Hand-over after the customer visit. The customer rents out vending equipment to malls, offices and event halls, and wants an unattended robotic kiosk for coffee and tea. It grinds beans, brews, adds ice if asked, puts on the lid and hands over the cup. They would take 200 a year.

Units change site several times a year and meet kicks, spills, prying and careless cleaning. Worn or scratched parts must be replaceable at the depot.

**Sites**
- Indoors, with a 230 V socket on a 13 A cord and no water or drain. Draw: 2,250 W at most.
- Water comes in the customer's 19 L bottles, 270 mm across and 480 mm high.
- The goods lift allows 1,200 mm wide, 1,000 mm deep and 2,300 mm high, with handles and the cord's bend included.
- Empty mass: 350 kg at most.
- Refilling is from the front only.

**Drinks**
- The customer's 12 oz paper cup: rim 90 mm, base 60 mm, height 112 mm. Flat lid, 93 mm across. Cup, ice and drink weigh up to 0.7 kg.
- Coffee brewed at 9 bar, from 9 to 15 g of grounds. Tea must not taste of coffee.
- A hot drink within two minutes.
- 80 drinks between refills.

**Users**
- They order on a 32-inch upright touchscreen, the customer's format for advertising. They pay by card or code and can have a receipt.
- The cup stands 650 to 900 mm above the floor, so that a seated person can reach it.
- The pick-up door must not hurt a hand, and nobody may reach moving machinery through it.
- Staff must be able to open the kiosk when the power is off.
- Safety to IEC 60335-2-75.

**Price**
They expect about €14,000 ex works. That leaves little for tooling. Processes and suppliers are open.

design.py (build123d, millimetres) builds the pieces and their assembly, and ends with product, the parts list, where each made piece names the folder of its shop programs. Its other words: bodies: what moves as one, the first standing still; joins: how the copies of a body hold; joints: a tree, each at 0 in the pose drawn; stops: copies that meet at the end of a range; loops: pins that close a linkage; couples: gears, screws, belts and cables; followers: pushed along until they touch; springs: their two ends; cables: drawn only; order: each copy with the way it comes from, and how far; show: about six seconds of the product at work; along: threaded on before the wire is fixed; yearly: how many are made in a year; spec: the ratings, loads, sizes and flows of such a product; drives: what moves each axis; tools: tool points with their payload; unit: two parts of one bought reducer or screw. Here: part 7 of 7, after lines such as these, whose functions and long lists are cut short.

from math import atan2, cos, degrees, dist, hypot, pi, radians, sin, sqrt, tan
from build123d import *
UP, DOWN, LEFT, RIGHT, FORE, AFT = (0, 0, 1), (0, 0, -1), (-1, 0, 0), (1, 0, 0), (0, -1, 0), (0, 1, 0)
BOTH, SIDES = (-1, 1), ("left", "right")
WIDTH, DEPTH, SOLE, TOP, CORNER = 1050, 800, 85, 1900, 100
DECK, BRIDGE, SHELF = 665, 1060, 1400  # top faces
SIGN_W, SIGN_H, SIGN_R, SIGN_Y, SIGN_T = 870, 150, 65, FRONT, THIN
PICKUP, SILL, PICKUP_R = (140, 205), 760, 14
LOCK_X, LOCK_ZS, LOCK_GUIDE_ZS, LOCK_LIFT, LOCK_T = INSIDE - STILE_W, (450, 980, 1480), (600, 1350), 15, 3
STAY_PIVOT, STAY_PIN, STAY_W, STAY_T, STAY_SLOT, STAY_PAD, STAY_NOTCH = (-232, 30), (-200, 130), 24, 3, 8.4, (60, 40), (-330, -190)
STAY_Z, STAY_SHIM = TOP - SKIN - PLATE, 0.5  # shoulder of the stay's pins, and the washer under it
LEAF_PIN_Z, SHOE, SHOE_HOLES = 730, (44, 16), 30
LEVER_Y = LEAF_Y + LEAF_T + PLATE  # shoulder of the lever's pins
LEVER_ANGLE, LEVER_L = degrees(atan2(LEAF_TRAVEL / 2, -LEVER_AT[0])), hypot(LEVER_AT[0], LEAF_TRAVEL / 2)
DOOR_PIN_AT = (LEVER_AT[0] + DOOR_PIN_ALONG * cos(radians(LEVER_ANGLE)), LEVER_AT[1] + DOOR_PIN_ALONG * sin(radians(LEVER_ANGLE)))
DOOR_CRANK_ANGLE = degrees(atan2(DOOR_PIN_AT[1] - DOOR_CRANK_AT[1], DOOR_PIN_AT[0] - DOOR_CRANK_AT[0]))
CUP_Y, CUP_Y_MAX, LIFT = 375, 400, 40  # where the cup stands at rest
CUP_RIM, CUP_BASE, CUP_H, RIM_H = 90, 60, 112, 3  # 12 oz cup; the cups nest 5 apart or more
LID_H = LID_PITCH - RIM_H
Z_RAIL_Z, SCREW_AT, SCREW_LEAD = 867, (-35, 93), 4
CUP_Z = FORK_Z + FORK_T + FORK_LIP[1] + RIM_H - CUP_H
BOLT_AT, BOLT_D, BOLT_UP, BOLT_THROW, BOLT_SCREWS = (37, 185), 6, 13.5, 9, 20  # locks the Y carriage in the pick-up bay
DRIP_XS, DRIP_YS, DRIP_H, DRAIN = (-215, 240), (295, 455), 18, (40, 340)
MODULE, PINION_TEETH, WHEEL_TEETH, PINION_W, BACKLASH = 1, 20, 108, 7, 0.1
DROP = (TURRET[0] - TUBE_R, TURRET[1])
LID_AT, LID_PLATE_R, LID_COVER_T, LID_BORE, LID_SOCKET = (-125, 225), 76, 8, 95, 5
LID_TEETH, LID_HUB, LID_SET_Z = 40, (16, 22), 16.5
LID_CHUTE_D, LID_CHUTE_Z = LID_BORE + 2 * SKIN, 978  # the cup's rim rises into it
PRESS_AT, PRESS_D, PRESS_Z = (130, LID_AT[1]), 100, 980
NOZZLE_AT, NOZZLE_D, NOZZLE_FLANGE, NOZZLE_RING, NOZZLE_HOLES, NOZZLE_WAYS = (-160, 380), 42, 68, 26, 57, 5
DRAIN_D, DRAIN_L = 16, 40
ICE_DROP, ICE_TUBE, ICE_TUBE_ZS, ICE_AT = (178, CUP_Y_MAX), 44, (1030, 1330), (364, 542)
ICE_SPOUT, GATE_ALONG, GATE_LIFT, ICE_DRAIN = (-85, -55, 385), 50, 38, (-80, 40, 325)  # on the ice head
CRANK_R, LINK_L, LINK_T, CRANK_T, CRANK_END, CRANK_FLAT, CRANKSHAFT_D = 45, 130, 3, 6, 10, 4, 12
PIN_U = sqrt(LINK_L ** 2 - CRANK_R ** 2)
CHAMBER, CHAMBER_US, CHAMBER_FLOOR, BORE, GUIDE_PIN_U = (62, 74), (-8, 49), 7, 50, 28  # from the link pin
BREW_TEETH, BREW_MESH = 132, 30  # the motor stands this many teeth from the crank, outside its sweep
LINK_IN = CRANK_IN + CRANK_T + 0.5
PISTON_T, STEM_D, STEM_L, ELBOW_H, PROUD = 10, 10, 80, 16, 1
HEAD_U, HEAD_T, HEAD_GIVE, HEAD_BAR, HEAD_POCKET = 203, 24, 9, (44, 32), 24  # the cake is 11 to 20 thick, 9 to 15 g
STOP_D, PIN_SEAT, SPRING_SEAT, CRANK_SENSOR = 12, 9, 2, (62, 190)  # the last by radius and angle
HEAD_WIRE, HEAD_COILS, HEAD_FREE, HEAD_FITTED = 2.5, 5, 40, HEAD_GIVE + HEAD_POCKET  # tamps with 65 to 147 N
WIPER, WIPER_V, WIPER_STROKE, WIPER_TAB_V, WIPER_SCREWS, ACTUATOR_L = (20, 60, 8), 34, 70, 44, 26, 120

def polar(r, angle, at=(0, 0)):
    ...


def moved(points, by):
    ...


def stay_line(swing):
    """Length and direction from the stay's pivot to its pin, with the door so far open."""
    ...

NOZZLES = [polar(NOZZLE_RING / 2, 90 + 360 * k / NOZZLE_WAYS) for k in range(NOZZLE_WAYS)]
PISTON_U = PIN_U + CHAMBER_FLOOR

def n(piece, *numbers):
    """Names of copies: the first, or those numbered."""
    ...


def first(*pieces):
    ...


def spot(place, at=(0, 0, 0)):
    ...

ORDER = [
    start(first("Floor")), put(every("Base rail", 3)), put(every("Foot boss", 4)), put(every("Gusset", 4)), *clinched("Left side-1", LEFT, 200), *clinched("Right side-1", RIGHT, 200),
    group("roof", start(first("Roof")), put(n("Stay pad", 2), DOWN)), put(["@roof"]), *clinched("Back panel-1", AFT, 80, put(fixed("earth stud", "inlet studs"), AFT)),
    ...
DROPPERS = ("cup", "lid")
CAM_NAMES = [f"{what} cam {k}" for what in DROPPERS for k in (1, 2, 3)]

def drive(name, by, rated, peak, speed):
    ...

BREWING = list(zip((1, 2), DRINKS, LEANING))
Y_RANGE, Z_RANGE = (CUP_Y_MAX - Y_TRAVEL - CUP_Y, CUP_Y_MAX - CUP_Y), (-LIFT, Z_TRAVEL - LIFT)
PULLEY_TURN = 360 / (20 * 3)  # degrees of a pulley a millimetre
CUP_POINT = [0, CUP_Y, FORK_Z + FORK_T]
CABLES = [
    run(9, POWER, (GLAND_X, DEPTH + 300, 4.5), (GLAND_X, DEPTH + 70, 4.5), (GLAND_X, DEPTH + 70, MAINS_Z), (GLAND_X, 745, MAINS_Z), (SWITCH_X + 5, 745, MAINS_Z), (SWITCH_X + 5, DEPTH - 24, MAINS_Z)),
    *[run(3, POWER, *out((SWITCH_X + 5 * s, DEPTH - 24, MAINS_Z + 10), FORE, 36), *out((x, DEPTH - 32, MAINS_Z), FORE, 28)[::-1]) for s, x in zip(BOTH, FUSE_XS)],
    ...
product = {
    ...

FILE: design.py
    "loops": [
        *[{"between": [f"{drink} {side} link", f"{drink} chamber"], "at": spot(place, (0, s * (LINK_IN + LINK_T / 2), PIN_U)), "axis": AFT} for _, drink, place in BREWING for s, side in zip(BOTH, ("front", "rear"))],
        *[{"between": ["door lever", body], "type": "slot", "at": [x, LEVER_Y + 2, z], "axis": AFT, "along": [cos(radians(LEVER_ANGLE)), 0, sin(radians(LEVER_ANGLE))]} for body, (x, z) in (("door crank", DOOR_PIN_AT), ("leaf", (0, LEAF_PIN_Z)))],
        {"between": ["stay", "cabinet"], "type": "slot", "at": [*STAY_PIN, STAY_Z - 2], "axis": UP, "along": [*polar(1, stay_line(0)[1]), 0]},
    ],
    "couples": [
        {"follows": "x rotor", "drive": "x", "ratio": PULLEY_TURN, "between": first("X pulley", "Belt clamp"), "belt": "X belt-1"},
        {"follows": "x idler", "drive": "x rotor", "between": first("Idler", "X pulley"), "belt": "X belt-1"},
        {"follows": "y rotor", "drive": "y", "ratio": -PULLEY_TURN, "between": first("Y pulley") + n("Belt clamp", 2), "belt": "Y belt-1"},
        {"follows": "y idler", "drive": "y rotor", "between": n("Idler", 2) + first("Y pulley"), "belt": "Y belt-1"},
        {"follows": "z rotor", "drive": "z", "ratio": -360 / SCREW_LEAD, "between": first("Lead screw", "Lead nut"), "unit": True},
        {"follows": "cup ring", "drive": "cup release", "ratio": -PINION_TEETH / WHEEL_TEETH, "between": first("Ring gear") + n("Pinion", 7)},
        {"follows": "lid ring", "drive": "lid separator", "ratio": -LID_TEETH / WHEEL_TEETH, "between": n("Ring gear", 2) + first("Lid pinion")},
        *[{"follows": name, "drive": f"{DROPPERS[k // 3]} ring", "ratio": -WHEEL_TEETH / PINION_TEETH, "between": n("Pinion", k + 1) + n("Ring gear", k // 3 + 1)} for k, name in enumerate(CAM_NAMES)],
        *[{"follows": f"{drink} rotor", "drive": f"{drink} crank", "ratio": -BREW_TEETH / PINION_TEETH, "between": n("Pinion", 7 + k) + n("Crank gear", k)} for k, drink, _ in BREWING],
    ],
    "followers": [*[{"joint": f"{drink} piston", "between": n("Elbow", k) + n("Stop bar", k), "toward": -1} for k, drink, _ in BREWING],
                  {"joint": "kicker", "between": first("Kicker pin", "Lock guard"), "toward": 1}],
    "springs": [spring for k, drink, place in BREWING for spring in (
        {"copy": f"Piston spring-{k}", "from": [f"{drink} piston", spot(place, (0, 0, PISTON_U - STEM_L))], "to": [f"{drink} chamber", spot(place, (0, 0, PIN_U + CHAMBER_US[0] + SPRING_SEAT))]},
        {"copy": f"Head spring-{k}", "from": [f"{drink} head", spot(place, (0, 0, HEAD_U + HEAD_T))], "to": ["cabinet", spot(place, (0, 0, HEAD_U + HEAD_T + HEAD_FITTED))]})],
    "drives": [
        drive("x", first("X motor", "X motor shaft"), 80, 120, 300), drive("y", first("Stepper", "Stepper shaft"), 40, 55, 250), drive("z", n("Stepper", 2) + n("Stepper shaft", 2), 100, 250, 60),
        drive("door crank", first("Door motor", "Door motor shaft"), 1.2, 1.2, 120),
        drive("turret", first("Turret motor", "Turret motor shaft"), 3, 6, 30),
        drive("cup release", first("Release motor", "Release motor shaft"), 0.5, 1, 180), drive("lid separator", first("Lid motor", "Lid motor shaft"), 1, 2, 90),
        *[drive(f"{drink} crank", n("Brewer motor", k) + n("Brewer motor shaft", k), 10, 20, 60) for k, drink, _ in BREWING],
        *[drive(f"{drink} wiper", n("Wiper actuator", k) + n("Wiper rod", k), 40, 60, 25) for k, drink, _ in BREWING],
        drive("ice gate", first("Ice head", "Ice gate"), 10, 15, 200), drive("bolt", first("Bolt solenoid", "Bolt"), 5, 8, 100), drive("x bolt", n("Bolt solenoid", 2) + n("Bolt", 2), 5, 8, 100),
        drive("grinder", first("Grinder", "Grinder burr"), 1.5, 3, 8400), drive("ice auger", first("Ice head", "Ice auger"), 25, 50, 60),
        *[drive(f"auger {k}", n("Auger motor", k) + n("Auger motor shaft", k), 1, 2, 540) for k in range(1, 7)],
        *[drive(f"whipper {k}", n("Mixer", k) + n("Whipper", k), 0.02, 0.08, 72000) for k in (1, 2, 3)],
        drive("lock", first("Lock solenoid", "Lock plunger"), 30, 40, 150),
    ],
    "tools": [{"on": "Fork-1", "at": CUP_POINT, "payload_kg": 0.7}],
    "cables": CABLES,
    "order": ORDER,
    "show": [
        {"move": {"lock": LOCK_LIFT}, "seconds": 0.1},
        {"move": {"service door": 105}, "seconds": 0.6},
        {"move": {"x": DROP[0], "y": DROP[1] - CUP_Y, "z": 85, "turret": 360, "grinder": 1440, "coffee crank": -90}, "seconds": 0.7},
        {"move": {"cup release": 360}, "seconds": 0.4},
        {"move": {"x": ICE_DROP[0], "y": ICE_DROP[1] - CUP_Y}, "seconds": 0.2},
        {"move": {"ice gate": GATE_LIFT, "ice auger": 180}, "seconds": 0.2},
        {"move": {"x": NOZZLE_AT[0], "y": NOZZLE_AT[1] - CUP_Y, "ice gate": 0, "auger 3": 540, "whipper 1": 2160}, "seconds": 0.5},
        {"move": {"x": LID_AT[0], "coffee crank": -270}, "seconds": 0.3},
        {"move": {"y": LID_AT[1] - CUP_Y, "coffee wiper": WIPER_STROKE}, "seconds": 0.3},
        {"move": {"z": LID_CHUTE_Z + RIM_H - CUP_Z - CUP_H, "coffee wiper": 0}, "seconds": 0.2},
        {"move": {"lid separator": 360 * PINION_TEETH / LID_TEETH}, "seconds": 0.3},
        {"move": {"z": 85, "coffee crank": -360}, "seconds": 0.2},
        {"move": {"x": PRESS_AT[0]}, "seconds": 0.3},
        {"move": {"z": PRESS_Z - CUP_Z - CUP_H - LID_H}, "seconds": 0.2},
        {"move": {"x": 0, "z": 0}, "seconds": 0.3},
        {"move": {"service door": 0}, "seconds": 0.6},
        {"move": {"y": Y_RANGE[0], "lock": 0}, "seconds": 0.4},
        {"move": {"z": SILL - CUP_Z, "bolt": BOLT_THROW, "x bolt": BOLT_THROW}, "seconds": 0.1},
        {"move": {"door crank": 2 * DOOR_CRANK_ANGLE, "service door": 0}, "seconds": 0.7},
    ],
    "spec": {"size": [WIDTH, DEPTH, TOP + SIGN_H], "grams": 299000, "volts": 230, "watts": 2250, "hot": {"Boiler-1": 95},
             "flows": [{"of": "water", "bar": 0, "in": [*moved(NOZZLES, NOZZLE_AT)[0], BRIDGE], "out": [*moved(NOZZLES, NOZZLE_AT)[0], BRIDGE - 28], "bore": 4},
                       {"of": "water", "bar": 0, "in": [*DRAIN, DECK - 2], "out": [*DRAIN, DECK + 3 - DRAIN_L], "bore": 12}]},
}
